**Kick-off: fixed-volume hand pipette, 10 µL**

Test laboratories that dispense the same 10 µL all day want a single-channel air-displacement pipette that nobody can set wrongly. We plan 20,000 a year. Other fixed volumes will follow, so the volume marking and colour code must be cheap to change.

- **Delivery:** ISO 8655 limits for 10 µL: mean within ±0.12 µL, scatter 0.08 µL. Service must be able to shift the volume by ±0.5 µL without new parts.
- **Blow-out:** at least 2.5 µL of extra air after the metered stop. The thumb force must at least double there, so that the stop is felt.
- **Thumb:** at most 8 N up to the metered stop, 25 N at the bottom, 15 mm of travel in all.
- **Tips:** standard 10 µL tips, 32 mm long, bore 3.41 mm at the mouth, collar 5 mm across. They fit a nose of 3.1 mm that widens 0.07 mm per mm for 8 mm. Ejection is one-handed, at 25 N or less.
- **Reach:** with a tip on, to the bottom of a tube 100 mm deep and 12 mm in bore.
- **Size:** at most 270 mm long without a tip, and 80 g. It hangs on the index finger between shots.
- **Strength:** 30 N up the nose, 30 N on the plunger, 25 N on the ejector.
- **Environment:** used at 4 to 40 °C, wiped with 70% ethanol, autoclaved whole at 121 °C for 20 minutes.
- **Cleaning:** the user reaches seal and piston with ordinary tools, leaving the volume setting alone.
- **Cost:** 15 euros for parts and assembly, tooling apart.

We have a toolroom, turning, milling and grinding, moulding presses including two-shot, prototype printing, and a calibration room. Outside firms supply castings, pressings, springs, seals, die cutting, plating and printing.

**Design reasoning**

**Ten microlitres from a wire**

The mean may be off by 0.12 µL, so I start with the piston. A 2 mm piston delivers 10 µL in 3.2 mm, and 0.12 µL is then only 0.04 mm of stroke. A 1 mm piston needs 12.7 mm, and 2.5 µL of blow-out adds 3.2 mm: 15.9 mm, past the 15 mm limit. I take 1.25 mm. Its area is 1.227 mm², so the stroke is 8.15 mm and the allowance grows to 0.1 mm. Another 4 mm for blow-out gives 4.9 µL and 12.15 mm in all.

The seal could ride on the piston, in a moulded cylinder. Half a degree of draft over 12.15 mm opens that cylinder by 0.1 mm a side, more than half of a usual sliding squeeze on a 1 mm cord. So the seal stands still and a ground stainless wire slides through it. The wire sets the volume and the moulded bore does not. A bought FKM O-ring, 1.2 x 1, sits in a 2.9 mm counterbore. The gap beside the wire is 0.83 mm, a squeeze of about 17%.

Where does the seal go? In the handle it would be easy to reach, but the air would then fill the whole nose. With the seal 22 mm above the nose's end, the bore holds about 36 µL. One kelvin of hand warmth swells that by 36/293 = 0.12 µL, already the whole allowance. Moving the seal up to the handle adds 78 mm of passage, which is 61 µL even at 1 mm bore. The seal stays low, and a long piston runs down to it.

That suits the tube. The nose and the sleeve round it stay under 9 mm across for 80 mm, and the tip adds 25 mm below, so 105 mm is slim.

**A stop the thumb can feel**

The return spring stands round the piston, inside the nose. With 0.45 mm wire, 3.35 mm mean diameter and 50 coils, its rate is 70,000 x 0.45⁴ / (8 x 3.35³ x 50) = 0.19 N/mm. Fitted 23 mm short of its free length it pushes 4.4 N, and 5.9 N at the metered stop. I allow 1 N for seal drag, still to be measured.

One spring with a hard stop gives no blow-out, and one spring alone gives no felt stop. So the plunger's stem lands in a cup that a second spring holds up with 10.6 N. The thumb feels 7 N become 17.5 N. Past that, cup and stem go down together until the cup meets a deck in the handle.

For adjustment I move the cup's upper stop, a threaded ring in the handle's neck. Its M18 x 0.75 thread gives 0.75 x 1.227 = 0.92 µL a turn, with two turns each way. The cup's spring takes up the thread's play, and a 16 x 1.5 O-ring in the ring's head adds friction and shuts off the thread. A forked face spanner turns it from above. Cleaning happens at the other end, so the setting is left alone.

The plunger needs a rod from the neck to the piston. Solid 7 mm steel would weigh about 35 g against under 4 g for a ribbed moulding, and would take the pipette past 80 g. Rod and stem are PP-GF30, joined by an M5 thread and a bought stainless lock nut under the cap. A collar on the rod meets the deck's underside and sets the top of the stroke.

**Tips on, tips off**

The nose follows the standard taper, with a 2 mm lead-in starting at 2.8 mm. The tip seats 7 mm deep, where the nose is 3.45 mm against its 3.41 mm mouth. That 0.04 mm of press wedges over the last 0.04/0.07 = 0.57 mm.

The sleeve rests 1.5 mm above the tip's collar and travels 5.5 mm, so it pushes the tip 4 mm. A pusher inside the handle drives it, with its pad behind the neck for the same thumb. Its shoulder lands on the carrier inside the handle, and so the small split pin that holds the sleeve takes no blow. The sleeve pulls off by hand and bares 6 mm of a 10 mm hexagon on the cone. Piston, springs, bush and gasket then lift out as one string, because the end coils grip short spigots.

I could screw the cone straight into the handle's foot. But pusher spring and plunger rod go in from below, and the mould's long core must come out there. So the foot is open, and a separate carrier closes it. Fitting a tip pushes the carrier up against a step. Ejection pulls it down, against its pressed-in webs and two barbs in the handle's slots.

**What steam and the price leave**

ABS softens below 121 °C, and PBT suffers in steam. PP serves for handle, cap, cup, sleeve and colour insert. The parts that meet the sample's vapour are PVDF, FKM and stainless 316.

A machined aluminium handle would need several set-ups for hook, neck and thread, 20,000 times a year. The cost aim points to one PP moulding, with cores drawn from both ends and an unscrewing core for the thread. A split handle would put a seam through that thread. The grip is a TPE second shot. The cone's mould parts at its flange, so no parting line crosses the sealing taper. Bush and gasket are turned, and the springs are coiled outside.

The volume marking goes on die-cut PC film behind a clear PC window, and the colour is a snap-in piece on the hook. To mark another volume I change only the film and the pigment there, with the same handle.

**Putting it together**

1. Overmould the grip and snap in the colour insert.
2. Put the rod in from below, then film and window.
3. From above load blow-out spring, cup and calibration nut; screw on stem and lock nut while a nut driver holds the rod's hexagonal foot.
4. Push the pusher in until it latches; add its spring and press in the carrier.
5. Load the cone with greased O-ring and piston string, and screw it in.
6. Snap on the sleeve, test for leaks, calibrate by weighing, and fit the cap.

**Against the brief**

- Mean and scatter: to be tested by weighing, also at 4 and 40 °C and in a warm hand. If that one kelvin shows, a longer piston must fill more of the bore.
- Adjustment ±0.5 µL: met, ±1.8 µL.
- Blow-out 2.5 µL: met, 4.9 µL, and 3.1 µL with the adjuster fully down.
- Force doubles: met, about 2.4 times at the adjuster's worst end.
- 8 N to the stop: to be tested. I work out 7 N, slightly more with the adjuster fully down, and the seal's drag is my guess.
- 25 N at the bottom: to be tested with that drag. The springs alone give 6.7 + 14.6 = 21.3 N. Travel 15 mm: met, 12.15 mm.
- Standard tips: met on the nose's sizes.
- Ejection at 25 N: to be tested. I estimate 20 N for a fully seated tip, but high friction could pass 25 N; the sleeve's end must then be slanted, to free one side first.
- Reach: met, 105 mm at under 9 mm across.
- Length and mass: met, 243.5 mm and 65 g. The hook provides the finger rest.
- Strength: to be tested. With a tip on, the nose sees 30/7.76 = 3.9 MPa at the tip's mouth, without one 30/5 = 6 MPa just above its rounded end, and the stem's foot 30/35 = 0.9 MPa. The ejector's pin and lug need a proof load.
- Ethanol and autoclave: materials chosen for both; to be tested, with calibration checked afterwards.
- Cleaning: met for the piston, with a 10 mm spanner. The O-ring lies 102 mm down the cone's bore, and lifting it out with a thin hook is to be tested.
- Cost: not costed; parts and assembly must be priced against the 15 euros before release. Moulded parts, snaps and the shared handle serve it.

Some weak spots stay open. The catches on cap and colour insert are small, and must deepen if steam loosens them. The carrier's wall round the cone's thread is only about 1.5 mm, so the cone's tightening torque must be worked out. On a 1 mm cord, ordinary size scatter moves the seal's squeeze a good deal, so the counterbore must be set from the cord's limits. The split pin is weak sideways, and relies on the cone to guide the sleeve; it must thicken if the proof load bends it.

design.py (build123d, millimetres) builds the pieces and their assembly, and ends with product, the parts list, where each made piece names the folder of its shop programs. Its other words: bodies: what moves as one, the first standing still; joins: how the copies of a body hold; joints: a tree, each at 0 in the pose drawn; holds_by: the pair that keeps a setting, or hand, or load; loose: taken away before the rest moves; stops: copies that meet at the end of a range; followers: pushed along until they touch; springs: their two ends; order: each copy with the way it comes from, and how far; show: about six seconds of the product at work; stands: false if it is held, hung or bolted down; comes_out: pulls right out; prop: only held or worked on; pushed: stays until it is moved on; yearly: how many are made in a year; spec: the ratings, loads, sizes and flows of such a product.

FILE: design.py
"""Fixed-volume air-displacement micropipette, 10 µL."""
from functools import cache
from math import asin, cos, degrees, pi, radians, sin, sqrt, tan

from build123d import *


DRAFT = 0.5
LEAN = tan(radians(DRAFT))
PLAY = 0.2  # a side, between mouldings that slide
FIT = 0.1  # a side, between mouldings that sit
TIGHT = 0.05  # a side, by which a rib that beds in is larger than its seat
SNAP_ROOM = 0.15  # past a barb's catch, when its piece is pushed home
LEAD_IN = 0.3
ACROSS = 15  # more than half the handle's width
BASE = (Align.CENTER, Align.CENTER, Align.MIN)

# Travels
VOLUME = 10
PISTON_D = 1.25
STROKE = round(VOLUME / (pi / 4 * PISTON_D**2), 2)
BLOW_OUT, TIP_PUSH = 4, 4

# Handle: an egg in section, with its round front on the piston's axis. Heights count from its foot.
FOOT = 100
FRONT_R, BACK_R, BACK_X = 12.3, 9, 11
LEDGE_Z, TOP_Z, SLOPE, NECK_FLAT = 98.5, 117.6, 9, 10.8
BAND, BAND_EDGE = (13.1, 8.8), [(-14, 6.2), (0, 11), (21, 36)]
SHIELD, SHIELD_EDGE = (12.1, 10.3, 9.5), [(-13, 123), (11, 80.5), (21, 66.5)]
HOOK_X, HOOK_R, HOOK_T, HOOK_END_Z = -21.5, 18, 3.5, 106.3
HOOK_Z = TOP_Z - HOOK_X * tan(radians(SLOPE)) - HOOK_R / cos(radians(SLOPE))
HOOK_PLAN, HOOK_CORNER, HOOK_CROWN = (FRONT_R, 5.5, -45), 5, 0.8
THROAT_R, BLEND_R = 24, 7
WINDOW_Z, WINDOW_L, WINDOW_W, WINDOW_R = 40, 23, 7, 0.6
SCOOP_R, SCOOP_DEEP = 88, 1.2
SLOT_Z, SLOT_W, SLOT_H = 18.8, 7.5, 2.4
MOUTH, ROOM = (10.5, 7.6), (9.7, 7.2)  # front and back radii inside
WALL, SEAT_Z, DECK_Z, NECK_BORE, WELL_D = 2.5, 10.2, 83, 17, 18.5

# Grip, about its middle
GRIP_Z, GRIP_X, GRIP_R, BULGE_R = 72.5, -16.8, 11.7, 110
GRIP_EDGE_X, GRIP_TIP_X, GRIP_L, GRIP_STRAIGHT = -4.5, -13, 61, 34
RIB_Z, RIB_PITCH, RIB_ENDS, RIB_W, RIB_H = -20.5, 13, (-11, -8, -8, -11), 2.2, 0.5
INLAY, SKIN = 0.8, 3.5

# Colour insert, about the centre of the hook's curve
INSERT_X, INSERT_L, INSERT_W, DOME_AT, DOME_R = -4.5, 18.4, 12, (-1.8, 0, 5.2), 14
BED_DEEP, INSERT_WALL, INSERT_BARB = 1.8, 1.1, 0.35
BED_R, BARB_R = HOOK_R - BED_DEEP, HOOK_R - BED_DEEP + 0.6

# Window and volume plate
PANE_Y = SCOOP_DEEP - FRONT_R
PANE_T, PLATE_T = 1.1, 0.25
TAB_T, TAB_BARB, TAB_LAND, TAB_LEAD = 1.1, 0.4, 0.8, 0.6
BACKING_Z, BACKING_Y, KEEL_Y, KEEL_W = 25.5, -8.8, -6.1, 1.4
TABS = ((-1, 3), (1, 2.4))  # end and width: they differ, so that the window goes in one way only
PLATE_W, PLATE_L, PLATE_R = WINDOW_W - 2 * FIT, WINDOW_L - 2 * (TAB_T + PLAY), 0.5

# Plunger
CAP_Z, CAP_H, CAP_R, CAP_FACETS, STEM_D = 135, 8.5, 9.8, 10, 10.2
DISH_R, DISH_DEEP = 70, 0.4
HEAD_Z, HEAD_D, HEAD_TOP_D, HEAD_AF, HEAD_BORE, HEAD_H, HEAD_FLOOR = 136.2, 16.6, 16, 15, 12.6, 5.8, 1.6
BEAD, BEAD_RAMP, BEAD_ARC, BEADS = 0.15, 25, 20, 3
ROD_Z, ROD_D, ROD_RIB, ROD_BAYS, ROD_AF, ROD_HEX_L, COLLAR_D, SHOULDER_Z = 12.5, 7, 2, 4, 5.5, 4, 10, 128
STUD_D, STUD_PITCH, STUD_L, STUD_BORE = 5, 0.8, 12.5, 1.8  # M5
NUT_Z, NUT_D, NUT_PITCH, NUT_THREAD_L, NUT_H, TURNS_DOWN = 103.5, 18, 0.75, 7, 12.5, 2  # M18 x 0.75
NUT_FLATS, NUT_BORE, KEY_SLOT = 16.4, 13, (2, 1.5)
RING_BORE, RING_CORD, GROOVE_Z, GROOVE_W = 16, 1.5, 9.2, 2
THREAD_Z = NUT_Z - TURNS_DOWN * NUT_PITCH
WELL_Z = THREAD_Z + NUT_THREAD_L
CUP_D, CUP_RIM_D, CUP_T = 13.2, 16.5, 2
CUP_Z = DECK_Z + BLOW_OUT
STEM_Z = CUP_Z + CUP_T + STROKE

# Carrier
CARRIER_Z, BOSS_D, WEB_Z, WEB_T, WEB_X, WEB_Y = 8, 15.2, 40, 1.6, 5.2, 4
ARM_R, ARM_T, ARM_ARC, BARB, NOTCH_Y = 9.6, 0.9, 32, 0.65, 9
CONE_THREAD, CONE_PITCH, CONE_THREAD_L, PILOT_D, PILOT_L = 12, 1.25, 10, 10.2, 6  # M12 x 1.25
CATCH_Z, BOSS_THREAD_L = SLOT_Z - SLOT_H / 2 - CARRIER_Z, CONE_THREAD_L + CONE_PITCH

# Lower part. Heights count from the end of the nose.
NOSE_END_D, NOSE_LEAD = 2.8, 2  # the lead-in that finds the tip's mouth
NOSE_D, NOSE_TAPER, NOSE_L, TIP_SEAT = 3.1, 0.07, 8, NOSE_LEAD + 5  # tip cone 10, above the lead-in
SLEEVE_Z, KNEE_Z, FLARE_Z, FLARE_R, FLANGE_Z = 8.5, 26, 81, 15, FOOT + CARRIER_Z
SLEEVE_TOP = FLANGE_Z - 0.5
SLEEVE = [(3.1, SLEEVE_Z), (3.9, KNEE_Z), (4.45, FLARE_Z), (8.1, FOOT), (8.6, SLEEVE_TOP)]
SLEEVE_BORE = [(r - wall, z) for (r, z), wall in zip(SLEEVE, (1.05, 0.9, 0.9, 1.1, 1.5))]
NOSE_BORE, GLAND_D, GLAND_MOUTH, SPRING_BORE, CONE_BORE = 1.3, 2.9, 3.35, 4, 7.6
BELL_Z, HEX_Z, HEX_AF, FLANGE_D, FLANGE_T = 89, 94, 10, 13.6, 1.5
SEAL_Z, BUSH_Z, PISTON_Z, HOLDER_Z = 22, 33.5, 20, 87
ORING_BORE, ORING_CORD, ORING_BULGED = 1.2, 1, 1.2
GASKET_D, GASKET_BORE, GASKET_MOUTH, GASKET_H = 2.8, 1.3, 1.8, 2
BUSH_D, BUSH_BORE, BUSH_MOUTH, BUSH_H = 3.8, 1.35, 2.5, 3.5
PISTON_L, PISTON_LEAD, KEY_D, KEY_Z, KEY_L = 82, (0.3, 0.8), 0.95, 77, 1.5
HOLDER_D, GUIDE_D, GUIDE_FLATS, GUIDE_H, GUIDE_LEAD, SPIGOT_L, SPIGOT_GRIP = 3.7, 7.3, 6.5, 3, 1.4, 1, 0.08
GASKET_Z, HOLDER_L, CONE_L = SEAL_Z + ORING_BULGED, FOOT + ROD_Z - HOLDER_Z, FLANGE_Z + CONE_THREAD_L + PILOT_L

# Disposable tip, a standard tip 10 as it sits on the nose
TIP_L, TIP_SOCKET_L, TIP_WALL, TIP_END_D, TIP_ORIFICE = 32, 8, 0.35, 0.9, 0.4
TIP_COLLAR_D, TIP_COLLAR_H, TIP_RIM_H, TIP_RIBS = 5, 5, 0.8, 6
TIP_PRESS = 0.04  # on the diameter
TIP_MOUTH = NOSE_D + NOSE_TAPER * (TIP_SEAT - NOSE_LEAD) - TIP_PRESS
TIP_WEDGE = round(TIP_PRESS / NOSE_TAPER, 2)  # from first touch to its seat
NOSE_Z = TIP_L - TIP_SEAT  # above the floor
HANDLE_Z = NOSE_Z + FOOT

# Ejector
TIP_GAP = SLEEVE_Z - TIP_SEAT
EJECT = TIP_GAP + TIP_PUSH
PAD_Z, PAD_X, PAD_END_X, PAD_END_R, PAD_DROP = 110.8, 7.8, 26.2, 7, 0.4
BAR_X, BAR_W, BAR_R = NECK_FLAT + 2 * PLAY, 8.6, 6
BAR_Z, BAR_WALL, PUSH_X, PUSH_D = WEB_Z + EJECT, 1.8, 14, 4.6
LATCH_Z, LATCH_L, LATCH_T, LATCH_BARB, LATCH_LEAD, LATCH_GAP = LEDGE_Z - WALL, 16, 1.3, 1.1, 6, 1.3
PIN_D, PIN_BARB, PIN_RAMP, PIN_TIP, PIN_SLIT, SLIT_L = 3.6, 0.4, 55, 2.2, 1.4, 9.5
LUG_D, LUG_H, LUG_T = 6.6, 5, 1.8

# Springs, as wire, outside, active coils, free length and fitted length
RETURN_SPRING = (0.45, 3.8, 50, 73, HOLDER_Z - BUSH_Z - BUSH_H)
SEAL_SPRING = (0.3, 2.8, 11, 12, BUSH_Z - GASKET_Z - GASKET_H)
BLOW_OUT_SPRING = (1.1, 15.8, 4, 29, NUT_Z - CUP_T - DECK_Z)
EJECTOR_SPRING = (0.5, 6, 22, 52, BAR_Z - SEAT_Z)
RETURN_SPIGOT, SEAL_SPIGOT = (outer - 2 * wire + SPIGOT_GRIP for wire, outer, *_ in (RETURN_SPRING, SEAL_SPRING))


def top(x):
    """The height of the handle's sloping top."""
    return TOP_Z - x * tan(radians(SLOPE))


def egg(front_r, back_r, back_x=BACK_X):
    """Two circles on the x axis, joined by their tangents."""
    a, way = asin((front_r - back_r) / back_x), back_x / abs(back_x)
    p, q = (front_r * sin(a), front_r * cos(a)), (back_x + back_r * sin(a), back_r * cos(a))
    with BuildSketch() as section:
        with BuildLine():
            ThreePointArc(p, (-way * front_r, 0), (p[0], -p[1]))
            ThreePointArc(q, (back_x + way * back_r, 0), (q[0], -q[1]))
            mirror(Line(p, q), Plane.XZ)
        make_face()
    return section.sketch


def bar_section(play=0):
    """The pusher's bar: flat toward the neck, round behind."""
    with BuildSketch() as section:
        with Locations((BACK_X, 0)):
            Circle(BAR_R + play)
        with Locations((BAR_X - play, 0)):
            Rectangle(2 * BAR_R, BAR_W + 2 * play, align=(Align.MIN, Align.CENTER), mode=Mode.INTERSECT)
    return section.sketch


def raised_panel(section, edge, end_z):
    """A skin on the handle, from end_z to a curved and bevelled edge."""
    with BuildPart() as panel:
        with BuildSketch(Plane.XZ):
            with BuildLine():
                ThreePointArc(*edge)
                Polyline(edge[0], (edge[0][0], end_z), (edge[2][0], end_z), edge[2])
            make_face()
        extrude(amount=ACROSS, both=True)
        with BuildSketch(Plane.XY.offset(-1)):
            add(section)
        extrude(amount=CAP_Z, mode=Mode.INTERSECT)
        chamfer(panel.faces().filter_by(GeomType.CYLINDER).sort_by(lambda face: face.radius)[-1].edges(), 1)
    return panel.part


def head():
    """The neck, whose sloping top curls down into the finger hook."""
    inner_r = HOOK_R - HOOK_T
    under_z, under_x = HOOK_Z + inner_r, HOOK_X - inner_r
    crest = (HOOK_X + HOOK_R * sin(radians(SLOPE)), HOOK_Z + HOOK_R * cos(radians(SLOPE)))
    end = (HOOK_X - sqrt(HOOK_R**2 - (HOOK_END_Z - HOOK_Z) ** 2), HOOK_END_Z)
    with BuildPart() as part:
        with BuildSketch(Plane.XZ):
            with BuildLine():
                RadiusArc(end, crest, HOOK_R)
                Polyline(crest, (ACROSS, top(ACROSS)), (ACROSS, HOOK_END_Z), end)
            make_face()
        extrude(amount=ACROSS, both=True)
        with BuildSketch(Plane.XY.offset(HOOK_Z)):
            add(egg(*HOOK_PLAN))
        extrude(amount=2 * HOOK_R, mode=Mode.INTERSECT)
        with BuildLine(Plane.XZ) as throat:
            RadiusArc((under_x, HOOK_Z), (HOOK_X, under_z), inner_r)
            JernArc((HOOK_X, under_z), (1, 0), THROAT_R, -65)
        with BuildSketch(Plane.XY.offset(HOOK_Z)):  # the finger's room, under a crowned face
            with BuildLine():
                arc = SagittaArc((under_x - HOOK_CROWN, ACROSS), (under_x - HOOK_CROWN, -ACROSS), HOOK_CROWN)
                Polyline(arc @ 0, (HOOK_X - 1, ACROSS), (HOOK_X - 1, -ACROSS), arc @ 1)
            make_face()
        sweep(path=throat.line, mode=Mode.SUBTRACT)
        fillet(part.edges().filter_by(GeomType.LINE).group_by(Axis.Z)[0].sort_by(Axis.X)[-2:], HOOK_CORNER)
        flank = part.faces().filter_by(GeomType.PLANE).sort_by(Axis.Y)[0]
        fillet(flank.edges().filter_by(GeomType.LINE, reverse=True), 0.9)
        with BuildPart():  # the blend from hook to neck
            with BuildSketch(Plane.YZ.shift_origin((0, 0, under_z - BLEND_R))):
                Rectangle(FRONT_R + BLEND_R, BLEND_R + 0.5, align=Align.MIN)
                with Locations((FRONT_R + BLEND_R - 0.05, 0.3)):
                    Circle(BLEND_R, mode=Mode.SUBTRACT)
            revolve(revolution_arc=180)
            with BuildSketch(Plane.XY.offset(HOOK_Z)):
                offset(egg(*HOOK_PLAN), -1)
            extrude(amount=HOOK_R, mode=Mode.INTERSECT)
        with Locations((0, 0, LEDGE_Z)):
            Cylinder(FRONT_R, under_z - LEDGE_Z - 3, align=BASE)
        with BuildSketch(Plane.XZ):  # the flat behind the neck
            Polygon((NECK_FLAT, LEDGE_Z), (ACROSS, LEDGE_Z), (ACROSS, TOP_Z), (NECK_FLAT - PLAY, TOP_Z), align=None)
        extrude(amount=ACROSS, both=True, mode=Mode.SUBTRACT)
    return part.part


def bowed_tube(r):
    bow = Axis((GRIP_X + BULGE_R, 0, 0), (0, 1, 0))
    with BuildPart() as tube:
        with BuildSketch(Plane(bow.position).rotated((0, -20, 0))):
            with Locations((GRIP_R - BULGE_R, 0)):
                Circle(r)
        revolve(axis=bow, revolution_arc=40)
    return tube.part


@cache
def handle_outside():
    with BuildPart() as outside:
        with BuildSketch():
            add(egg(FRONT_R, BACK_R))
        extrude(amount=LEDGE_Z)
        fillet(outside.edges().group_by(Axis.Z)[0], 1)
        band = raised_panel(egg(*BAND), BAND_EDGE, 0)
        add(band.fillet(1.4, band.edges().group_by(Axis.Z)[0]))
        add(raised_panel(egg(*SHIELD), SHIELD_EDGE, CAP_Z))
        split(bisect_by=Plane.XY.offset(LEDGE_Z), keep=Keep.BOTTOM)
        add(head())
        add(Pos(0, 0, GRIP_Z) * bowed_tube(GRIP_R - SKIN))  # a swell under the grip
    return outside.part


def handle_room():
    """The inside, up to the deck and behind it up to the ledge, with a step for the carrier."""
    with BuildPart() as room:
        with BuildSketch(Plane.XY.offset(SEAT_Z)):
            add(egg(*ROOM))
        extrude(amount=LEDGE_Z - WALL - SEAT_Z, taper=DRAFT)
        with BuildSketch(Plane.XY.offset(DECK_Z - WALL)):
            Circle(NECK_FLAT - PLAY)
            Rectangle(PUSH_X, 2 * FRONT_R)
        extrude(amount=LEDGE_Z - DECK_Z, taper=-DRAFT, mode=Mode.SUBTRACT)
        for y, width in ((BACKING_Y, WINDOW_W + 1), (KEEL_Y, KEEL_W)):  # a flat backs the window, whose tabs hook behind a keel
            with BuildSketch(Plane.XY.offset(BACKING_Z)):
                with Locations((0, y)):
                    Rectangle(width, FRONT_R, align=(Align.CENTER, Align.MAX))
            extrude(amount=DECK_Z - BACKING_Z, taper=-DRAFT, mode=Mode.SUBTRACT)
        with BuildSketch():
            add(egg(*MOUTH))
        extrude(amount=SEAT_Z, taper=DRAFT)
    return room.part


def neck_bore():
    """The way for rod and blow-out cup, the calibration thread, and above it a plain well for the friction ring."""
    hole, bore, well = ROD_D / 2 + PLAY, NECK_BORE / 2, WELL_D / 2
    with BuildPart() as bores:
        with BuildSketch(Plane.XZ):
            Polygon((0, DECK_Z - WALL), (hole, DECK_Z - WALL), (hole, DECK_Z), (bore - PLAY, DECK_Z), (bore, THREAD_Z), (NUT_D / 2, THREAD_Z),
                    (NUT_D / 2, WELL_Z), (well, WELL_Z + PLAY), (well + (CAP_Z - WELL_Z) * LEAN, CAP_Z), (0, CAP_Z), align=None)
        revolve()
    return bores.part


def pusher_way():
    return Pos(0, 0, LATCH_Z) * extrude(bar_section(PLAY), WALL)


def grip_zone():
    """All that lies within the grip's outline, outside the floor of its recess."""
    with BuildPart() as zone:
        with BuildSketch(Plane.XZ):
            with BuildLine():
                edge = Line((GRIP_EDGE_X, -GRIP_STRAIGHT / 2), (GRIP_EDGE_X, GRIP_STRAIGHT / 2))
                upper = TangentArc(edge @ 1, (GRIP_TIP_X, GRIP_L / 2), tangent=(0, 1))
                lower = TangentArc(edge @ 0, (GRIP_TIP_X, -GRIP_L / 2), tangent=(0, -1))
                Polyline(upper @ 1, (GRIP_X - 2, GRIP_L / 2), (GRIP_X - 2, -GRIP_L / 2), lower @ 1)
            make_face()
        extrude(amount=ACROSS, both=True)
        Cylinder(FRONT_R - INLAY, 2 * GRIP_L, mode=Mode.SUBTRACT)
        add(bowed_tube(GRIP_R - SKIN), mode=Mode.SUBTRACT)
    return zone.part


def insert_zone(play=0):
    """All that lies within the colour insert's outline above its bed, and a barb on each side."""
    tilt, r = degrees(asin(INSERT_X / BARB_R)), INSERT_W / 2 + INSERT_BARB
    with BuildPart() as zone:
        with BuildSketch(Plane.XY.offset(BED_R / 2)):
            with Locations((INSERT_X, 0)):
                Ellipse(INSERT_L / 2 + play, INSERT_W / 2 + play)
        extrude(amount=HOOK_R)
        with Locations(Rot(0, tilt, 0) * Pos(0, 0, BARB_R)):
            Cone(r, r - 0.7, 0.9, align=BASE)
            Cone(r, r - 0.7, 0.9, align=BASE, rotation=(180, 0, 0))
        Cylinder(BED_R, 2 * ACROSS, rotation=(90, 0, 0), mode=Mode.SUBTRACT)
    return zone.part


def insert_recess():
    return Pos(HOOK_X, 0, HOOK_Z) * insert_zone(FIT)


def make_handle():
    bed = Plane.XZ.shift_origin((0, 0, WINDOW_Z)).offset(-PANE_Y - PANE_T - PLATE_T)
    with BuildPart() as handle:
        add(handle_outside())
        add([handle_room(), neck_bore(), pusher_way(), Pos(0, 0, GRIP_Z) * grip_zone(), insert_recess()], mode=Mode.SUBTRACT)
        with Locations((0, PANE_Y - SCOOP_R, WINDOW_Z)):
            Cylinder(SCOOP_R, 2 * ACROSS, rotation=(0, 90, 0), mode=Mode.SUBTRACT)
        with BuildSketch(bed):
            RectangleRounded(WINDOW_W + 2 * FIT, WINDOW_L + 2 * FIT, WINDOW_R)
        extrude(amount=ACROSS, mode=Mode.SUBTRACT)
        with BuildSketch(bed):  # holes for the window's tabs
            for side, width in TABS:
                with Locations((0, side * (WINDOW_L - TAB_T - TAB_BARB + FIT) / 2)):
                    Rectangle(width + 2 * FIT, TAB_T + TAB_BARB + FIT)
        extrude(amount=-WINDOW_W, mode=Mode.SUBTRACT)
        with BuildSketch(Plane.XZ.shift_origin((0, 0, SLOT_Z))):
            RectangleRounded(SLOT_W, SLOT_H, 0.4)
        extrude(amount=ACROSS, both=True, mode=Mode.SUBTRACT)
    return handle.part


def make_grip():
    with BuildPart() as grip:
        with BuildSketch(Plane.XZ):
            with Locations([(x - GRIP_R / 2, RIB_Z + k * RIB_PITCH) for k, x in enumerate(RIB_ENDS)]):
                SlotOverall(GRIP_R, RIB_W)
        extrude(amount=ACROSS, both=True)
        add(bowed_tube(GRIP_R + RIB_H), mode=Mode.INTERSECT)
        fillet(grip.faces().filter_by(GeomType.TORUS).edges(), 0.3)
        add(bowed_tube(GRIP_R))
        add(grip_zone(), mode=Mode.INTERSECT)
    return grip.part


def make_colour_insert():
    """A hollow dome, whose sides give as it snaps into the hook."""
    with BuildPart() as insert:
        add(insert_zone())
        with Locations(DOME_AT):
            Sphere(DOME_R, rotation=(90, 0, 0), mode=Mode.INTERSECT)
        with BuildPart(mode=Mode.SUBTRACT):
            with BuildSketch():
                with Locations((INSERT_X, 0)):
                    Ellipse(INSERT_L / 2 - INSERT_WALL, INSERT_W / 2 - INSERT_WALL)
            extrude(amount=2 * HOOK_R)
            with Locations(DOME_AT):
                Sphere(DOME_R - INSERT_WALL, rotation=(90, 0, 0), mode=Mode.INTERSECT)
    return insert.part


def tab_crest(side):
    """How far behind the window's face the middle of the land on a tab's barb lies."""
    keel_y = KEEL_Y + (WINDOW_Z + side * WINDOW_L / 2 - BACKING_Z) * LEAN
    return keel_y - PANE_Y + SNAP_ROOM + TAB_LAND / 2


def make_window():
    """It lies face down. A long tab at each end hooks behind the handle's keel with a square catch, and stands unbent there."""
    end = WINDOW_L / 2
    with BuildPart() as window:
        with BuildSketch():
            RectangleRounded(WINDOW_W, WINDOW_L, WINDOW_R)
        extrude(amount=PANE_T)
        for side, width in TABS:
            catch = tab_crest(side) - TAB_LAND / 2
            tip = catch + TAB_LAND + TAB_LEAD
            with BuildSketch(Plane.YZ.rotated((0, 0, 90 + 90 * side))):
                Polygon((end - TAB_T, PANE_T), (end, PANE_T), (end, catch), (end + TAB_BARB, catch), (end + TAB_BARB, catch + TAB_LAND),
                        (end - FIT, tip), (end - TAB_T + FIT / 2, tip), align=None)
            extrude(amount=width / 2, both=True)
    return window.part


def make_volume_plate():
    with BuildPart() as plate:
        with BuildSketch():
            RectangleRounded(PLATE_W, PLATE_L, PLATE_R)
        extrude(amount=PLATE_T)
    return plate.part


def make_cap():
    """It pulls off: its thin skirt stands clear of the stem's head, and gives as three ramped beads ride over it."""
    r, head_z, slope = HEAD_D / 2, HEAD_Z - CAP_Z, tan(radians(BEAD_RAMP))
    crest_z = head_z + TIGHT - BEAD / slope
    with BuildPart() as cap:
        with BuildSketch():
            RegularPolygon(CAP_R, CAP_FACETS, rotation=90)
        extrude(amount=CAP_H, taper=DRAFT)
        fillet(cap.edges().group_by(Axis.Z)[-1], 0.8)
        with Locations((0, 0, CAP_H + DISH_R - DISH_DEEP)):
            Sphere(DISH_R, mode=Mode.SUBTRACT)
        Cone(r + BEAD, HEAD_TOP_D / 2 + FIT, head_z + HEAD_H, align=BASE, mode=Mode.SUBTRACT)
        for k in range(BEADS):
            with BuildSketch(Plane.XZ.rotated((0, 0, k * 360 / BEADS))):
                Polygon((r + PLAY, 0), (r - BEAD, crest_z - FIT), (r - BEAD, crest_z), (r + PLAY, crest_z + (BEAD + PLAY) / slope), align=None)
            revolve(revolution_arc=BEAD_ARC)
    return cap.part


def make_stem():
    """A tube with a threaded web, and a cupped head for the lock nut, with two spanner flats."""
    web_z, head_z, bore = SHOULDER_Z - STEM_Z, HEAD_Z - STEM_Z, ROD_D / 2 + FIT
    floor_z, rim_z = head_z + HEAD_FLOOR, head_z + HEAD_H
    with BuildPart() as stem:
        with BuildSketch(Plane.XZ):
            Polygon((bore + web_z * LEAN, 0), (STEM_D / 2, 0), (STEM_D / 2, head_z), (HEAD_D / 2, head_z),
                    (HEAD_TOP_D / 2, rim_z), (HEAD_BORE / 2 + HEAD_H * LEAN, rim_z), (HEAD_BORE / 2, floor_z),
                    (STUD_D / 2, floor_z), (STUD_D / 2, web_z), (bore, web_z), align=None)
        revolve()
        with Locations((0, 0, floor_z)), GridLocations(HEAD_AF + WALL, 0, 2, 1):
            Box(WALL, HEAD_D, HEAD_H, align=BASE, mode=Mode.SUBTRACT)
    return stem.part


def make_rod():
    """A ribbed rod with the stop collar and a hollow threaded stud. A nut driver holds its hexagonal foot while the stem is screwed on."""
    shoulder_z = SHOULDER_Z - ROD_Z
    bay = (shoulder_z - ROD_HEX_L) / ROD_BAYS
    with BuildPart() as rod:
        with Locations((0, 0, ROD_HEX_L)):
            Cylinder(ROD_D / 2, shoulder_z - ROD_HEX_L, align=BASE)
        with BuildSketch(Plane.XZ.offset(ROD_RIB / 2)):
            with Locations((0, (shoulder_z + ROD_HEX_L - ROD_RIB) / 2)), GridLocations(ROD_RIB + ROD_D, bay, 2, ROD_BAYS):
                RectangleRounded(ROD_D, bay - ROD_RIB, 0.8)
        mirror(extrude(amount=ROD_D, mode=Mode.SUBTRACT), Plane.XZ, mode=Mode.SUBTRACT)
        with BuildSketch():
            RegularPolygon(ROD_AF / 2, 6, major_radius=False)
        extrude(amount=ROD_HEX_L)
        with Locations((0, 0, DECK_Z - 2 * WALL - ROD_Z)):
            Cylinder(COLLAR_D / 2, WALL, align=BASE)
        with Locations((0, 0, shoulder_z)):
            Cylinder(STUD_D / 2, STUD_L, align=BASE)
            Cone(STUD_BORE / 2 - STUD_L * LEAN, STUD_BORE / 2, STUD_L, align=BASE, mode=Mode.SUBTRACT)
    return rod.part


def make_lock_nut():
    """ISO 4035 M5"""
    with BuildPart() as nut:
        with BuildSketch():
            RegularPolygon(4, 6, major_radius=False)
            Circle(STUD_D / 2, mode=Mode.SUBTRACT)
        extrude(amount=2.7)
    return nut.part


def make_calibration_nut():
    """A threaded ring that guides the stem. The friction ring in its head shuts the well, and open slots take a face spanner."""
    bore, r = STEM_D / 2 + PLAY, NUT_D / 2
    with BuildPart() as nut:
        with BuildSketch(Plane.XZ):
            Polygon((NUT_BORE / 2, 0), (r - LEAD_IN, 0), (r, LEAD_IN), (r, NUT_H), (bore + (NUT_H - NUT_THREAD_L) * LEAN, NUT_H),
                    (bore, NUT_THREAD_L + 1), (NUT_BORE / 2 - PLAY, NUT_THREAD_L), align=None)
            with Locations((RING_BORE / 2, GROOVE_Z)):
                Rectangle(RING_CORD, GROOVE_W, align=(Align.MIN, Align.CENTER), mode=Mode.SUBTRACT)
        revolve()
        with GridLocations(NUT_FLATS + WALL, 0, 2, 1):  # flats keep the flash clear of the handle's thread
            Box(WALL, NUT_D, NUT_THREAD_L, align=BASE, mode=Mode.SUBTRACT)
        with Locations((0, 0, NUT_H - KEY_SLOT[1])), PolarLocations(0, 2, angular_range=180):
            Box(2 * NUT_D, *KEY_SLOT, align=BASE, mode=Mode.SUBTRACT)
    return nut.part


def make_blow_out_cup():
    """The stem lands on its floor at the first stop."""
    h, hole, bore = NUT_Z - CUP_Z, ROD_D / 2 + PLAY, STEM_D / 2 + PLAY
    with BuildPart() as cup:
        with BuildSketch(Plane.XZ):
            Polygon((hole, 0), (CUP_D / 2 - h * LEAN, 0), (CUP_D / 2, h - CUP_T), (CUP_RIM_D / 2 - LEAD_IN, h - CUP_T),
                    (CUP_RIM_D / 2, h - CUP_T + LEAD_IN), (CUP_RIM_D / 2, h), (bore + h * LEAN, h), (bore, CUP_T), (hole, CUP_T), align=None)
        revolve()
    return cup.part


def make_carrier():
    """A floor with the cone's thread, and tall webs that are pressed into the handle and stop the pusher.
    Two barbs show in the handle's slots; their square catches take the thumb's push when the pusher lands."""
    floor, height, arm_top = SEAT_Z - CARRIER_Z, WEB_Z - CARRIER_Z, CATCH_Z + SLOT_H - 2 * PLAY
    bore, catch_z = PILOT_D / 2 + FIT, CATCH_Z + SNAP_ROOM
    with BuildPart() as carrier:
        for turn, spread in ((0, WEB_Y), (90, WEB_X)):
            with BuildSketch(Plane.XY.offset(floor).rotated((0, 0, turn))):
                with GridLocations(0, 2 * spread, 1, 2):
                    Rectangle(3 * ACROSS, WEB_T)
            extrude(amount=height - floor, taper=DRAFT)
        with BuildPart(mode=Mode.INTERSECT) as room:
            with BuildSketch(Plane.XY.offset(floor)):
                add(egg(*(r + TIGHT for r in ROOM)))
            extrude(amount=height - floor, taper=DRAFT)
            chamfer(room.edges().group_by(Axis.Z)[-1], 0.5)
        with BuildSketch():
            add(egg(*(r - SEAT_Z * LEAN - FIT for r in MOUTH)))
            with GridLocations(0, 2 * NOTCH_Y + SLOT_H, 1, 2):  # the mould's way to the barbs
                Rectangle(SLOT_W, SLOT_H, mode=Mode.SUBTRACT)
        extrude(amount=floor)
        Cone(BOSS_D / 2, BOSS_D / 2 - height * LEAN, height, align=BASE)
        with BuildSketch(Plane.XY.offset(BACKING_Z - CARRIER_Z - 1)):  # room for the window's tab
            Rectangle(TABS[0][1] + 2, BOSS_D, align=(Align.CENTER, Align.MAX))
        extrude(amount=height, taper=-DRAFT, mode=Mode.SUBTRACT)
        for side in (90, 270):
            with BuildSketch(Plane.XZ.rotated((0, 0, side - ARM_ARC / 2))):
                Polygon((BOSS_D / 2 - 1, 0), (ARM_R - FIT, 0), (ARM_R, catch_z), (ARM_R + BARB, catch_z), (ARM_R + BARB, CATCH_Z + 0.6),
                        (ARM_R - FIT, arm_top), (ARM_R - ARM_T + FIT, arm_top), (ARM_R - ARM_T - FIT, floor), (BOSS_D / 2 - 1, floor), align=None)
            revolve(revolution_arc=ARM_ARC)
        with BuildSketch(Plane.XZ):
            Polygon((0, 0), (CONE_THREAD / 2, 0), (CONE_THREAD / 2, BOSS_THREAD_L), (bore, BOSS_THREAD_L), (bore + height * LEAN, height), (0, height), align=None)
        revolve(mode=Mode.SUBTRACT)
        with Locations((PUSH_X, 0)):
            Cylinder(PUSH_D / 2 + PLAY, floor, align=BASE, mode=Mode.SUBTRACT)
    return carrier.part


def neck_room():
    """The neck with its play, round which the thumb pad wraps."""
    with BuildPart() as room:
        Cylinder(FRONT_R + PLAY, TOP_Z, align=BASE)
        split(bisect_by=Plane.YZ.offset(BAR_X), keep=Keep.BOTTOM)
    return room.part


def make_pusher():
    """Thumb pad, channel bar, spring rod and split pin, at the handle's heights. Two latches in the bar butt under the handle's ledge."""
    far_x, flank, root_z = PAD_END_X + 1, BAR_W / 2, LATCH_Z - LATCH_L
    rib_z = (BAR_Z, (BAR_Z + root_z - BAR_WALL) / 2, root_z - BAR_WALL, LATCH_Z + LATCH_GAP, PAD_Z + BAR_WALL)
    r, shoulder_z, slope = PIN_D / 2, SLEEVE_TOP - FOOT, tan(radians(PIN_RAMP))
    crest_z, tip_z = shoulder_z - LUG_H - (PIN_BARB - FIT) / slope, shoulder_z - LUG_H - PIN_TIP
    with BuildPart() as pusher:
        with BuildSketch(Plane.XZ):
            Polygon((PAD_X, PAD_Z), (far_x, PAD_Z + 0.3), (far_x, top(far_x) - PAD_DROP), (PAD_X, top(PAD_X) - PAD_DROP), align=None)
        extrude(amount=ACROSS, both=True)
        with BuildSketch(Plane.XY.offset(LEDGE_Z)):
            add(egg(FRONT_R, PAD_END_R, PAD_END_X - PAD_END_R))
        extrude(amount=TOP_Z, mode=Mode.INTERSECT)
        fillet(pusher.edges().sort_by(Axis.X)[-2:], 0.8)
        add(neck_room(), mode=Mode.SUBTRACT)
        with BuildSketch(Plane.XY.offset(BAR_Z)):
            add(bar_section())
        extrude(amount=PAD_Z + 1 - BAR_Z)
        with BuildSketch(Plane.YZ.offset(BACK_X + BAR_R - BAR_WALL)):
            for k in (0, 1, 3):
                with Locations((0, rib_z[k] + BAR_WALL)):
                    RectangleRounded(BAR_W - 2 * BAR_WALL, rib_z[k + 1] - rib_z[k] - BAR_WALL, 0.6, align=(Align.CENTER, Align.MIN))
        extrude(amount=-BAR_R, taper=-2 * DRAFT, mode=Mode.SUBTRACT)
        with BuildSketch(Plane.YZ.offset(BAR_X)):  # the slits that free the latches
            with Locations((flank - LATCH_T, LATCH_Z + LATCH_GAP)):
                RectangleRounded(LATCH_GAP, LATCH_L + LATCH_GAP, 0.6, align=Align.MAX)
            with Locations((flank - LATCH_T - LATCH_GAP / 2, LATCH_Z)):
                Rectangle(flank, LATCH_GAP, align=Align.MIN)
            mirror(about=Plane.YZ)
        extrude(amount=BAR_R, mode=Mode.SUBTRACT)
        with BuildSketch(Plane.YZ.offset(BAR_X)):
            Polygon((flank, LATCH_Z - LATCH_LEAD), (flank + LATCH_BARB, LATCH_Z - 1), (flank + LATCH_BARB, LATCH_Z), (flank, LATCH_Z), align=None)
            mirror(about=Plane.YZ)
        extrude(amount=PUSH_X - BAR_X)
        with Locations((PUSH_X, 0, shoulder_z)):
            Cylinder(PUSH_D / 2, BAR_Z - shoulder_z, align=BASE)
        with Locations((PUSH_X, 0, crest_z)):
            Cylinder(r, shoulder_z - crest_z, align=BASE)
        with Locations((PUSH_X, 0, 0)), GridLocations(0, 2 * PIN_BARB, 1, 2):  # ramped barbs, off which the sleeve pulls by hand
            with Locations((0, 0, crest_z)):
                Cone(r, r - 2 * PIN_BARB, 2 * PIN_BARB / slope, align=BASE)
            with Locations((0, 0, tip_z)):
                Cone(r - 2 * PIN_BARB, r, crest_z - tip_z, align=BASE)
        with BuildSketch(Plane.YZ.offset(PUSH_X)):
            SlotOverall(2 * SLIT_L, PIN_SLIT, rotation=90)
        extrude(amount=PUSH_D, both=True, mode=Mode.SUBTRACT)
    return pusher.part


def make_sleeve():
    root_x = SLEEVE_BORE[-1][0] + 0.6
    with BuildPart() as sleeve:
        with BuildSketch(Plane.XZ) as wall:
            Polygon(*SLEEVE_BORE[::-1], *SLEEVE, align=None)
            fillet(wall.vertices().group_by(Axis.Y)[0].sort_by(Axis.X)[-1], 0.4)
            fillet(wall.vertices().sort_by_distance((*SLEEVE[2], 0))[0], FLARE_R)
        revolve()
        with BuildSketch(Plane.XY.offset(SLEEVE_TOP)):  # the lug for the pusher's pin: plate, rib and eye
            add(egg(root_x, LUG_D / 2, PUSH_X))
            Circle(root_x, mode=Mode.SUBTRACT)
        extrude(amount=-LUG_T)
        with BuildSketch(Plane.XY.offset(SLEEVE_TOP)):
            with Locations((root_x, 0)):
                Rectangle(PUSH_X - root_x, LUG_T, align=(Align.MIN, Align.CENTER))
        extrude(amount=-LUG_H, taper=DRAFT)
        with Locations((PUSH_X, 0, SLEEVE_TOP - LUG_H)):
            Cone(LUG_D / 2 - PLAY, LUG_D / 2 - FIT, LUG_H, align=BASE)
            Cone(PIN_D / 2 + FIT, PIN_D / 2 + FIT + LUG_H * LEAN, LUG_H, align=BASE, mode=Mode.SUBTRACT)
    return sleeve.part


def make_tip_cone():
    """Nose, shaft, hexagon, flange, thread and pilot, with a stepped bore for seal, bush and holder.
    The hexagon stands out below the handle once the sleeve is off. The flange's ramp leads the sleeve back."""
    neck_z, thread_z, flat = FLANGE_Z - FLANGE_T, FLANGE_Z + CONE_THREAD_L, HEX_AF / 2 - (FOOT - HEX_Z) * LEAN
    outside = [(NOSE_END_D / 2, 0), (NOSE_D / 2, NOSE_LEAD), ((NOSE_D + NOSE_TAPER * NOSE_L) / 2, NOSE_LEAD + NOSE_L),
               *((r - PLAY, z) for r, z in SLEEVE_BORE[1:3]), (flat - PLAY, BELL_Z), (flat - FIT / 2, neck_z - FLANGE_T),
               (FLANGE_D / 2, neck_z), (FLANGE_D / 2, FLANGE_Z), (CONE_THREAD / 2, FLANGE_Z), (CONE_THREAD / 2, thread_z),
               (PILOT_D / 2, thread_z + 1), (PILOT_D / 2, CONE_L)]
    bore = []
    for d, z0, z1 in ((NOSE_BORE, 0, SEAL_Z), (GLAND_D, SEAL_Z, BUSH_Z - 0.4), (SPRING_BORE, BUSH_Z, HOLDER_Z), (CONE_BORE, HEX_Z, CONE_L - 1)):
        bore += [(d / 2, z0), (d / 2 + (z1 - z0) * LEAN, z1)]
    bore.insert(4, (GLAND_MOUTH / 2, BUSH_Z))  # the O-ring's lead-in
    with BuildPart() as cone:
        with BuildSketch(Plane.XZ) as shaft:
            Polygon(*outside, (0, CONE_L), (0, 0), align=None)
            fillet(shaft.vertices().group_by(Axis.Y)[0].sort_by(Axis.X)[-1], 0.25)
        revolve()
        with BuildSketch(Plane.XY.offset(HEX_Z)):
            RegularPolygon(flat, 6, major_radius=False)
        extrude(amount=neck_z - HEX_Z, taper=-DRAFT)
        with BuildSketch(Plane.XZ):
            Polygon((0, 0), *bore, (PILOT_D / 2 - 0.6, CONE_L), (0, CONE_L), align=None)
        revolve(mode=Mode.SUBTRACT)
    return cone.part


def make_tip():
    """Tip 10, hanging from its mouth. Its thin socket wedges on the nose, and the sleeve pushes on the rim of its ribbed collar."""
    mouth, throat, collar = TIP_MOUTH / 2, (TIP_MOUTH - NOSE_TAPER * TIP_SOCKET_L) / 2, TIP_COLLAR_D / 2
    with BuildPart() as tip:
        with BuildSketch(Plane.XZ):
            Polygon((mouth, 0), (throat, -TIP_SOCKET_L), (TIP_ORIFICE / 2, -TIP_L), (TIP_END_D / 2, -TIP_L), (throat + TIP_WALL, -TIP_SOCKET_L),
                    (mouth + TIP_WALL, -TIP_RIM_H), (collar, -TIP_RIM_H), (collar, 0), align=None)
        revolve()
        with PolarLocations(mouth + TIP_WALL / 4, TIP_RIBS):
            Box(collar - mouth - TIP_WALL / 2, TIP_WALL, TIP_COLLAR_H, align=(Align.MIN, Align.CENTER, Align.MAX))
    return tip.part


def make_piston():
    with BuildPart() as piston:
        Cylinder(PISTON_D / 2, PISTON_L, align=BASE)
        chamfer(piston.edges().sort_by(Axis.Z)[0], *PISTON_LEAD, reference=piston.faces().sort_by(Axis.Z)[0])
        with BuildSketch(Plane.XY.offset(KEY_Z)):  # the groove that keys it in its holder
            Circle(PISTON_D)
            Circle(KEY_D / 2, mode=Mode.SUBTRACT)
        extrude(amount=KEY_L, mode=Mode.SUBTRACT)
    return piston.part


def make_piston_holder():
    """It is moulded on the piston. The return spring grips its spigot, and its head runs in the cone, with flats for the gate."""
    head_z = HOLDER_L - GUIDE_H
    with BuildPart() as holder:
        with BuildSketch(Plane.XZ):
            Polygon((0, -SPIGOT_L), (RETURN_SPIGOT / 2, -SPIGOT_L), (RETURN_SPIGOT / 2, 0), (HOLDER_D / 2, 0), (HOLDER_D / 2 + head_z * LEAN, head_z),
                    (GUIDE_D / 2, head_z + GUIDE_LEAD), (GUIDE_D / 2, HOLDER_L), (0, HOLDER_L), align=None)
        revolve()
        Box(GUIDE_FLATS, 2 * GUIDE_D, 3 * HOLDER_L, mode=Mode.INTERSECT)
        add(Pos(0, 0, PISTON_Z - HOLDER_Z) * make_piston(), mode=Mode.SUBTRACT)
    return holder.part


def spring_seat(outer, height, bore, mouth, above, below=0):
    """A ring with spigots that the springs' end coils grip, so that the stack lifts out on the piston, and a coned mouth that leads the piston in."""
    end, lead = height + SPIGOT_L, (mouth - bore) / 2 / tan(radians(30))
    foot = [(bore / 2, -SPIGOT_L), (below / 2, -SPIGOT_L), (below / 2, 0)] if below else [(bore / 2, 0)]
    with BuildPart() as seat:
        with BuildSketch(Plane.XZ):
            Polygon(*foot, (outer / 2, 0), (outer / 2, height), (above / 2, height), (above / 2, end), (mouth / 2, end), (bore / 2, end - lead), align=None)
        revolve()
    return seat.part


def make_gasket():
    """It hands the seal spring's push to the O-ring, which alone seals."""
    return spring_seat(GASKET_D, GASKET_H, GASKET_BORE, GASKET_MOUTH, SEAL_SPIGOT)


def make_spring_bush():
    return spring_seat(BUSH_D, BUSH_H, BUSH_BORE, BUSH_MOUTH, RETURN_SPIGOT, SEAL_SPIGOT)


def make_spring(wire, outer, coils, free, fitted):
    with BuildPart() as spring:
        with BuildSketch():
            Circle(outer / 2)
            Circle(outer / 2 - wire, mode=Mode.SUBTRACT)
        extrude(amount=fitted)
    return spring.part


def make_o_ring(bore, cord):
    with BuildPart() as o_ring:
        Torus((bore + cord) / 2, cord / 2)
    return o_ring.part


def at(z, x=0, y=0):
    """A place on the handle."""
    return Pos(x, y, HANDLE_Z + z)


def on_cone(z):
    """A place on the cone's axis, above the end of the nose."""
    return Pos(0, 0, NOSE_Z + z)

if __name__ == "__main__":
    assembly = Compound(children=[
        at(0) * make_handle(),  # Handle-1
        at(GRIP_Z) * make_grip(),  # Grip-1
        at(HOOK_Z, HOOK_X) * make_colour_insert(),  # Colour insert-1
        at(WINDOW_Z, y=PANE_Y) * Rot(-90, 0, 0) * make_window(),  # Window-1
        at(WINDOW_Z, y=PANE_Y + PANE_T) * Rot(-90, 0, 0) * make_volume_plate(),  # Volume plate-1
        at(CAP_Z) * make_cap(),  # Cap-1
        at(STEM_Z) * make_stem(),  # Stem-1
        at(HEAD_Z + HEAD_FLOOR) * make_lock_nut(),  # Lock nut-1
        at(ROD_Z) * make_rod(),  # Rod-1
        at(NUT_Z) * make_calibration_nut(),  # Calibration nut-1
        at(NUT_Z + GROOVE_Z) * make_o_ring(RING_BORE, RING_CORD),  # Friction ring-1
        at(CUP_Z) * make_blow_out_cup(),  # Blow-out cup-1
        at(DECK_Z) * make_spring(*BLOW_OUT_SPRING),  # Blow-out spring-1
        at(CARRIER_Z) * make_carrier(),  # Carrier-1
        at(0) * make_pusher(),  # Ejector pusher-1
        at(SEAT_Z, PUSH_X) * make_spring(*EJECTOR_SPRING),  # Ejector spring-1
        on_cone(0) * make_sleeve(),  # Ejector sleeve-1
        on_cone(0) * make_tip_cone(),  # Tip cone-1
        on_cone(SEAL_Z + ORING_BULGED / 2) * make_o_ring(ORING_BORE, ORING_CORD),  # O-ring-1
        on_cone(GASKET_Z) * make_gasket(),  # Gasket-1
        on_cone(GASKET_Z + GASKET_H) * make_spring(*SEAL_SPRING),  # Seal spring-1
        on_cone(BUSH_Z) * make_spring_bush(),  # Spring bush-1
        on_cone(BUSH_Z + BUSH_H) * make_spring(*RETURN_SPRING),  # Return spring-1
        on_cone(PISTON_Z) * make_piston(),  # Piston-1
        on_cone(HOLDER_Z) * make_piston_holder(),  # Piston holder-1
        on_cone(TIP_SEAT) * make_tip(),  # Tip-1
    ])

UP, DOWN = [0, 0, 1], [0, 0, -1]
FULL = STROKE + BLOW_OUT
WHITE, GREY, STEEL = "#f0f1f5 plastic", "#9c958c plastic", "stainless steel"
HAND = {"grip": "Handle-1", "at": [0, -FRONT_R, HANDLE_Z + GRIP_Z]}
THUMB = {"grip": "Cap-1", "at": [0, 0, HANDLE_Z + CAP_Z + CAP_H], "hold": "Handle-1"}
SEAL = ["O-ring-1", "Piston-1"]  # they run in silicone grease
TIP_FIT = ["Tip-1", "Tip cone-1"]


def made(folder, material, finish, *threads):
    piece = {"folder": folder, "material": material, "finish": finish}
    return piece | {"threads": list(threads)} if threads else piece


def thread(male, d, pitch, z0, z1):
    return {"male": male, "d": d, "pitch": pitch, "from": [0, 0, z0], "to": [0, 0, z1]}


product = {
    "name": "Fixed-volume micropipette, 10 µL",
    "yearly": 20000,
    "pieces": {
        "Handle": made("handle", "PP", WHITE, thread(False, NUT_D, NUT_PITCH, THREAD_Z, WELL_Z)),
        "Grip": made("grip", "TPE", GREY),  # a steam-proof TPV
        "Colour insert": made("colour_insert", "PP", "#e0147c plastic"),
        "Window": made("window", "PC", "clear"),
        "Volume plate": made("volume_plate", "PC", "white plastic"),
        "Cap": made("cap", "PP", GREY),
        "Stem": made("stem", "PP-GF30", WHITE, thread(False, STUD_D, STUD_PITCH, SHOULDER_Z - STEM_Z, HEAD_Z + HEAD_FLOOR - STEM_Z)),
        "Lock nut": {"bought": "ISO4035 M5", "material": "stainless steel 304", "finish": STEEL},
        "Rod": made("rod", "PP-GF30", WHITE, thread(True, STUD_D, STUD_PITCH, SHOULDER_Z - ROD_Z, SHOULDER_Z - ROD_Z + STUD_L)),
        "Calibration nut": made("calibration_nut", "PVDF", WHITE, thread(True, NUT_D, NUT_PITCH, 0, NUT_THREAD_L)),
        "Friction ring": {"bought": f"ORING {RING_BORE}x{RING_CORD}", "material": "rubber FKM"},
        "Blow-out cup": made("blow_out_cup", "PP", WHITE),
        "Blow-out spring": made("blow_out_spring", "stainless steel 304", STEEL),
        "Carrier": made("carrier", "PP-GF30", GREY, thread(False, CONE_THREAD, CONE_PITCH, 0, BOSS_THREAD_L)),
        "Ejector pusher": made("ejector_pusher", "PP-GF30", WHITE),
        "Ejector spring": made("ejector_spring", "stainless steel 304", STEEL),
        "Ejector sleeve": made("ejector_sleeve", "PP", WHITE),
        "Tip cone": made("tip_cone", "PVDF", WHITE, thread(True, CONE_THREAD, CONE_PITCH, FLANGE_Z, FLANGE_Z + CONE_THREAD_L)),
        "O-ring": {"bought": f"ORING {ORING_BORE}x{ORING_CORD}", "material": "rubber FKM"},
        "Gasket": made("gasket", "PTFE", "white plastic"),
        "Seal spring": made("seal_spring", "stainless steel 304", STEEL),
        "Spring bush": made("spring_bush", "PVDF", WHITE),
        "Return spring": made("return_spring", "stainless steel 304", STEEL),
        "Piston": made("piston", "stainless steel 316", STEEL),
        "Piston holder": made("piston_holder", "PVDF", WHITE),
        "Tip": {"bought": "pipette tip 10 µL", "material": "PP medical", "finish": "clear", "grams": 0.1, "prop": True},
    },
    "stands": False,
    "bodies": {
        "handle": ["Handle-1"],
        "plunger": ["Cap-1", "Stem-1", "Lock nut-1", "Rod-1"],
        "piston": ["Piston holder-1", "Piston-1"],
        "calibration nut": ["Calibration nut-1", "Friction ring-1"],
        "cup": ["Blow-out cup-1"],
        "ejector": ["Ejector pusher-1", "Ejector sleeve-1"],
        "tip": ["Tip-1"],
    },
    "joins": [
        ["Grip-1", "Handle-1", "overmould"], ["Colour insert-1", "Handle-1", "snap"], ["Window-1", "Handle-1", "snap"],
        ["Carrier-1", "Handle-1", "press"], ["Carrier-1", "Handle-1", "snap"], ["Cap-1", "Stem-1", "snap"],
        ["Piston holder-1", "Piston-1", "overmould"], ["Ejector sleeve-1", "Ejector pusher-1", "snap"], ["Ejector pusher-1", "Handle-1", "snap"],
    ],
    "joints": [
        {"name": "plunger", "type": "turn-slide", "on": "handle", "moves": "plunger", "at": [0, 0, HANDLE_Z + NUT_Z], "axis": DOWN,
         "range": {"slide": [0, FULL]}, "holds_by": ["Rod-1", "Piston holder-1"]},
        {"name": "piston", "type": "slide", "on": "handle", "moves": "piston", "at": [0, 0, HANDLE_Z + ROD_Z], "axis": DOWN, "range": [0, FULL]},
        # It is set within two turns either way of where it is drawn; the rest of the range takes it off its thread.
        {"name": "calibration", "type": "screw", "on": "handle", "moves": "calibration nut", "at": [0, 0, HANDLE_Z + NUT_Z], "axis": DOWN,
         "pitch": NUT_PITCH, "range": [-14 * 360, TURNS_DOWN * 360], "comes_out": True, "holds_by": ["Friction ring-1", "Handle-1"]},
        # The cup slides in the neck, sprung against the nut: it rises with the nut, but need not turn with it
        {"name": "cup", "type": "slide", "on": "calibration nut", "moves": "cup", "at": [0, 0, HANDLE_Z + CUP_Z], "axis": DOWN, "range": [0, BLOW_OUT]},
        {"name": "ejector", "type": "slide", "on": "handle", "moves": "ejector", "at": [PUSH_X, 0, HANDLE_Z + LEDGE_Z], "axis": DOWN, "range": [0, EJECT]},
        {"name": "tip", "type": "slide", "on": "handle", "moves": "tip", "at": [0, 0, NOSE_Z + TIP_SEAT], "axis": DOWN, "range": [0, TIP_SEAT],
         "loose": True, "holds_by": TIP_FIT},
    ],
    "followers": [
        {"joint": "piston", "between": ["Piston holder-1", "Rod-1"], "toward": -1},
        {"joint": "cup", "between": ["Blow-out cup-1", "Stem-1"], "toward": -1},
        {"joint": "tip", "between": ["Tip-1", "Ejector sleeve-1"], "pushed": True},
    ],
    "stops": [
        {"joint": "plunger.slide", "at": 0, "between": ["Rod-1", "Handle-1"]},
        {"joint": "plunger.slide", "at": FULL, "between": ["Stem-1", "Blow-out cup-1"]},
        {"joint": "calibration", "at": TURNS_DOWN * 360, "between": ["Calibration nut-1", "Handle-1"]},
        {"joint": "cup", "at": 0, "between": ["Blow-out cup-1", "Calibration nut-1"]},
        {"joint": "cup", "at": BLOW_OUT, "between": ["Blow-out cup-1", "Handle-1"]},
        {"joint": "ejector", "at": 0, "between": ["Ejector pusher-1", "Handle-1"]},
        {"joint": "ejector", "at": EJECT, "between": ["Ejector pusher-1", "Carrier-1"]},
    ],
    "springs": [
        {"copy": "Return spring-1", "from": ["handle", [0, 0, NOSE_Z + BUSH_Z + BUSH_H]], "to": ["piston", [0, 0, NOSE_Z + HOLDER_Z]]},
        {"copy": "Seal spring-1", "from": ["handle", [0, 0, NOSE_Z + GASKET_Z + GASKET_H]], "to": ["handle", [0, 0, NOSE_Z + BUSH_Z]]},
        {"copy": "Blow-out spring-1", "from": ["handle", [0, 0, HANDLE_Z + DECK_Z]], "to": ["cup", [0, 0, HANDLE_Z + NUT_Z - CUP_T]]},
        {"copy": "Ejector spring-1", "from": ["handle", [PUSH_X, 0, HANDLE_Z + SEAT_Z]], "to": ["ejector", [PUSH_X, 0, HANDLE_Z + BAR_Z]]},
    ],
    "order": [
        {"put": ["Handle-1"]},
        {"put": ["Grip-1"], "from": [-1, 0, 0], "travel": 40},  # it is moulded in place
        {"put": ["Colour insert-1"], "from": UP, "travel": 15},
        {"put": ["Rod-1"], "from": DOWN, "travel": 145},
        {"put": ["Volume plate-1"], "from": [0, -1, 0], "travel": 10},
        {"put": ["Window-1"], "from": [0, -1, 0], "travel": 10},
        {"put": ["Blow-out spring-1"], "from": UP, "travel": 65},
        {"put": ["Blow-out cup-1"], "from": UP, "travel": 60},
        {"group": "nut", "steps": [{"put": ["Calibration nut-1"]}, {"put": ["Friction ring-1"], "from": UP, "travel": 6}]},
        {"put": ["@nut"], "from": UP, "travel": 45},
        {"put": ["Stem-1"], "from": UP, "travel": 50},
        {"put": ["Lock nut-1"], "from": UP, "travel": 10},
        {"put": ["Ejector pusher-1"], "from": UP, "travel": 145},
        {"put": ["Ejector spring-1"], "from": DOWN, "travel": 50},
        {"put": ["Carrier-1"], "from": DOWN, "travel": 45},
        {"group": "piston unit", "steps": [
            {"put": ["Piston-1"]}, {"put": ["Piston holder-1"], "from": UP, "travel": 20},  # moulded in place
            *[{"put": [piece], "from": DOWN, "travel": 70} for piece in ("Return spring-1", "Spring bush-1", "Seal spring-1", "Gasket-1")]]},
        {"group": "cone", "steps": [{"put": ["Tip cone-1"]}, *[{"put": [piece], "from": UP, "travel": 110} for piece in ("O-ring-1", "@piston unit")]]},
        {"put": ["@cone"], "from": DOWN, "travel": 30},
        {"put": ["Ejector sleeve-1"], "from": DOWN, "travel": 115},
        {"put": ["Cap-1"], "from": UP, "travel": 15},
        {"put": ["Tip-1"], "from": DOWN, "travel": 15},
    ],
    "show": [
        {"move": {"plunger.slide": STROKE}, "seconds": 0.8}, {"move": {"plunger.slide": 0}, "seconds": 1.3},
        {"move": {"plunger.slide": STROKE}, "seconds": 0.9}, {"move": {"plunger.slide": FULL}, "seconds": 0.6}, {"move": {"plunger.slide": 0}, "seconds": 0.8},
        {"move": {"ejector": EJECT}, "seconds": 1.6}, {"move": {"ejector": 0, "tip": TIP_SEAT}, "seconds": 0.5},
    ],
    "spec": {
        "size": [65, 26, 244], "grams": 65,
        "mates": [["Tip cone-1", "tip cone 10"]],
        # Only the tip holds liquid, and these meet its vapour. The pipette goes into the autoclave whole.
        "wetted": ["Tip cone-1", "O-ring-1", "Piston-1"], "meets": ["water", "ethanol", "autoclave"], "range_c": [4, 121],
        "loads": [{"on": "Tip cone-1", "newtons": 30, "way": UP, "at": [0, 0, NOSE_Z]}, {"joint": "plunger.slide", "newtons": 30}, {"joint": "ejector", "newtons": 25}],
        "acts": [
            {"act": "lift", "mate": "pipette stand", **HAND, "by": ["its weight"], "curve": [[0, 0.64], [30, 0.64]], "source": "worked"},
            # The hand drives the nose in, and the rack pushes back on the tip's collar.
            {"act": "tip on", "joint": "tip", "from": TIP_SEAT, "to": 0, "grip": "Tip-1", "at": [0, -TIP_COLLAR_D / 2, TIP_L - TIP_RIM_H],
             "hold": "Handle-1", "by": [TIP_FIT], "curve": [[TIP_SEAT, 0], [TIP_WEDGE, 0], [0, 28]], "source": "worked"},
            {"act": "plunger first stop", "joint": "plunger.slide", "from": 0, "to": STROKE, **THUMB, "by": ["Return spring-1", SEAL],
             "curve": [[0, 5.1], [STROKE, 6.9]], "source": "worked"},
            {"act": "release to draw the sample", "joint": "plunger.slide", "from": STROKE, "to": 0, **THUMB, "by": ["Return spring-1", SEAL],
             "curve": [[STROKE, -4.8], [0, -3.5]], "source": "worked"},
            {"act": "dispense to the first stop", "joint": "plunger.slide", "from": 0, "to": STROKE, **THUMB, "by": ["Return spring-1", SEAL],
             "curve": [[0, 5.1], [STROKE, 6.9]], "source": "worked"},
            {"act": "plunger blow-out", "joint": "plunger.slide", "from": STROKE, "to": FULL, **THUMB, "by": ["Return spring-1", "Blow-out spring-1", SEAL],
             "curve": [[STROKE, 6.9], [STROKE + 0.1, 17.6], [FULL, 22.4]], "source": "worked"},
            {"act": "tip eject", "joint": "ejector", "from": 0, "to": EJECT, "grip": "Ejector pusher-1", "at": [19, 0, HANDLE_Z + top(19) - PAD_DROP],
             "hold": "Handle-1", "by": ["Ejector spring-1", TIP_FIT],
             "curve": [[0, 2.5], [TIP_GAP, 2.7], [TIP_GAP + 0.05, 20], [TIP_GAP + TIP_WEDGE, 2.8], [EJECT, 3.3]], "source": "worked"},
        ],
    },
}
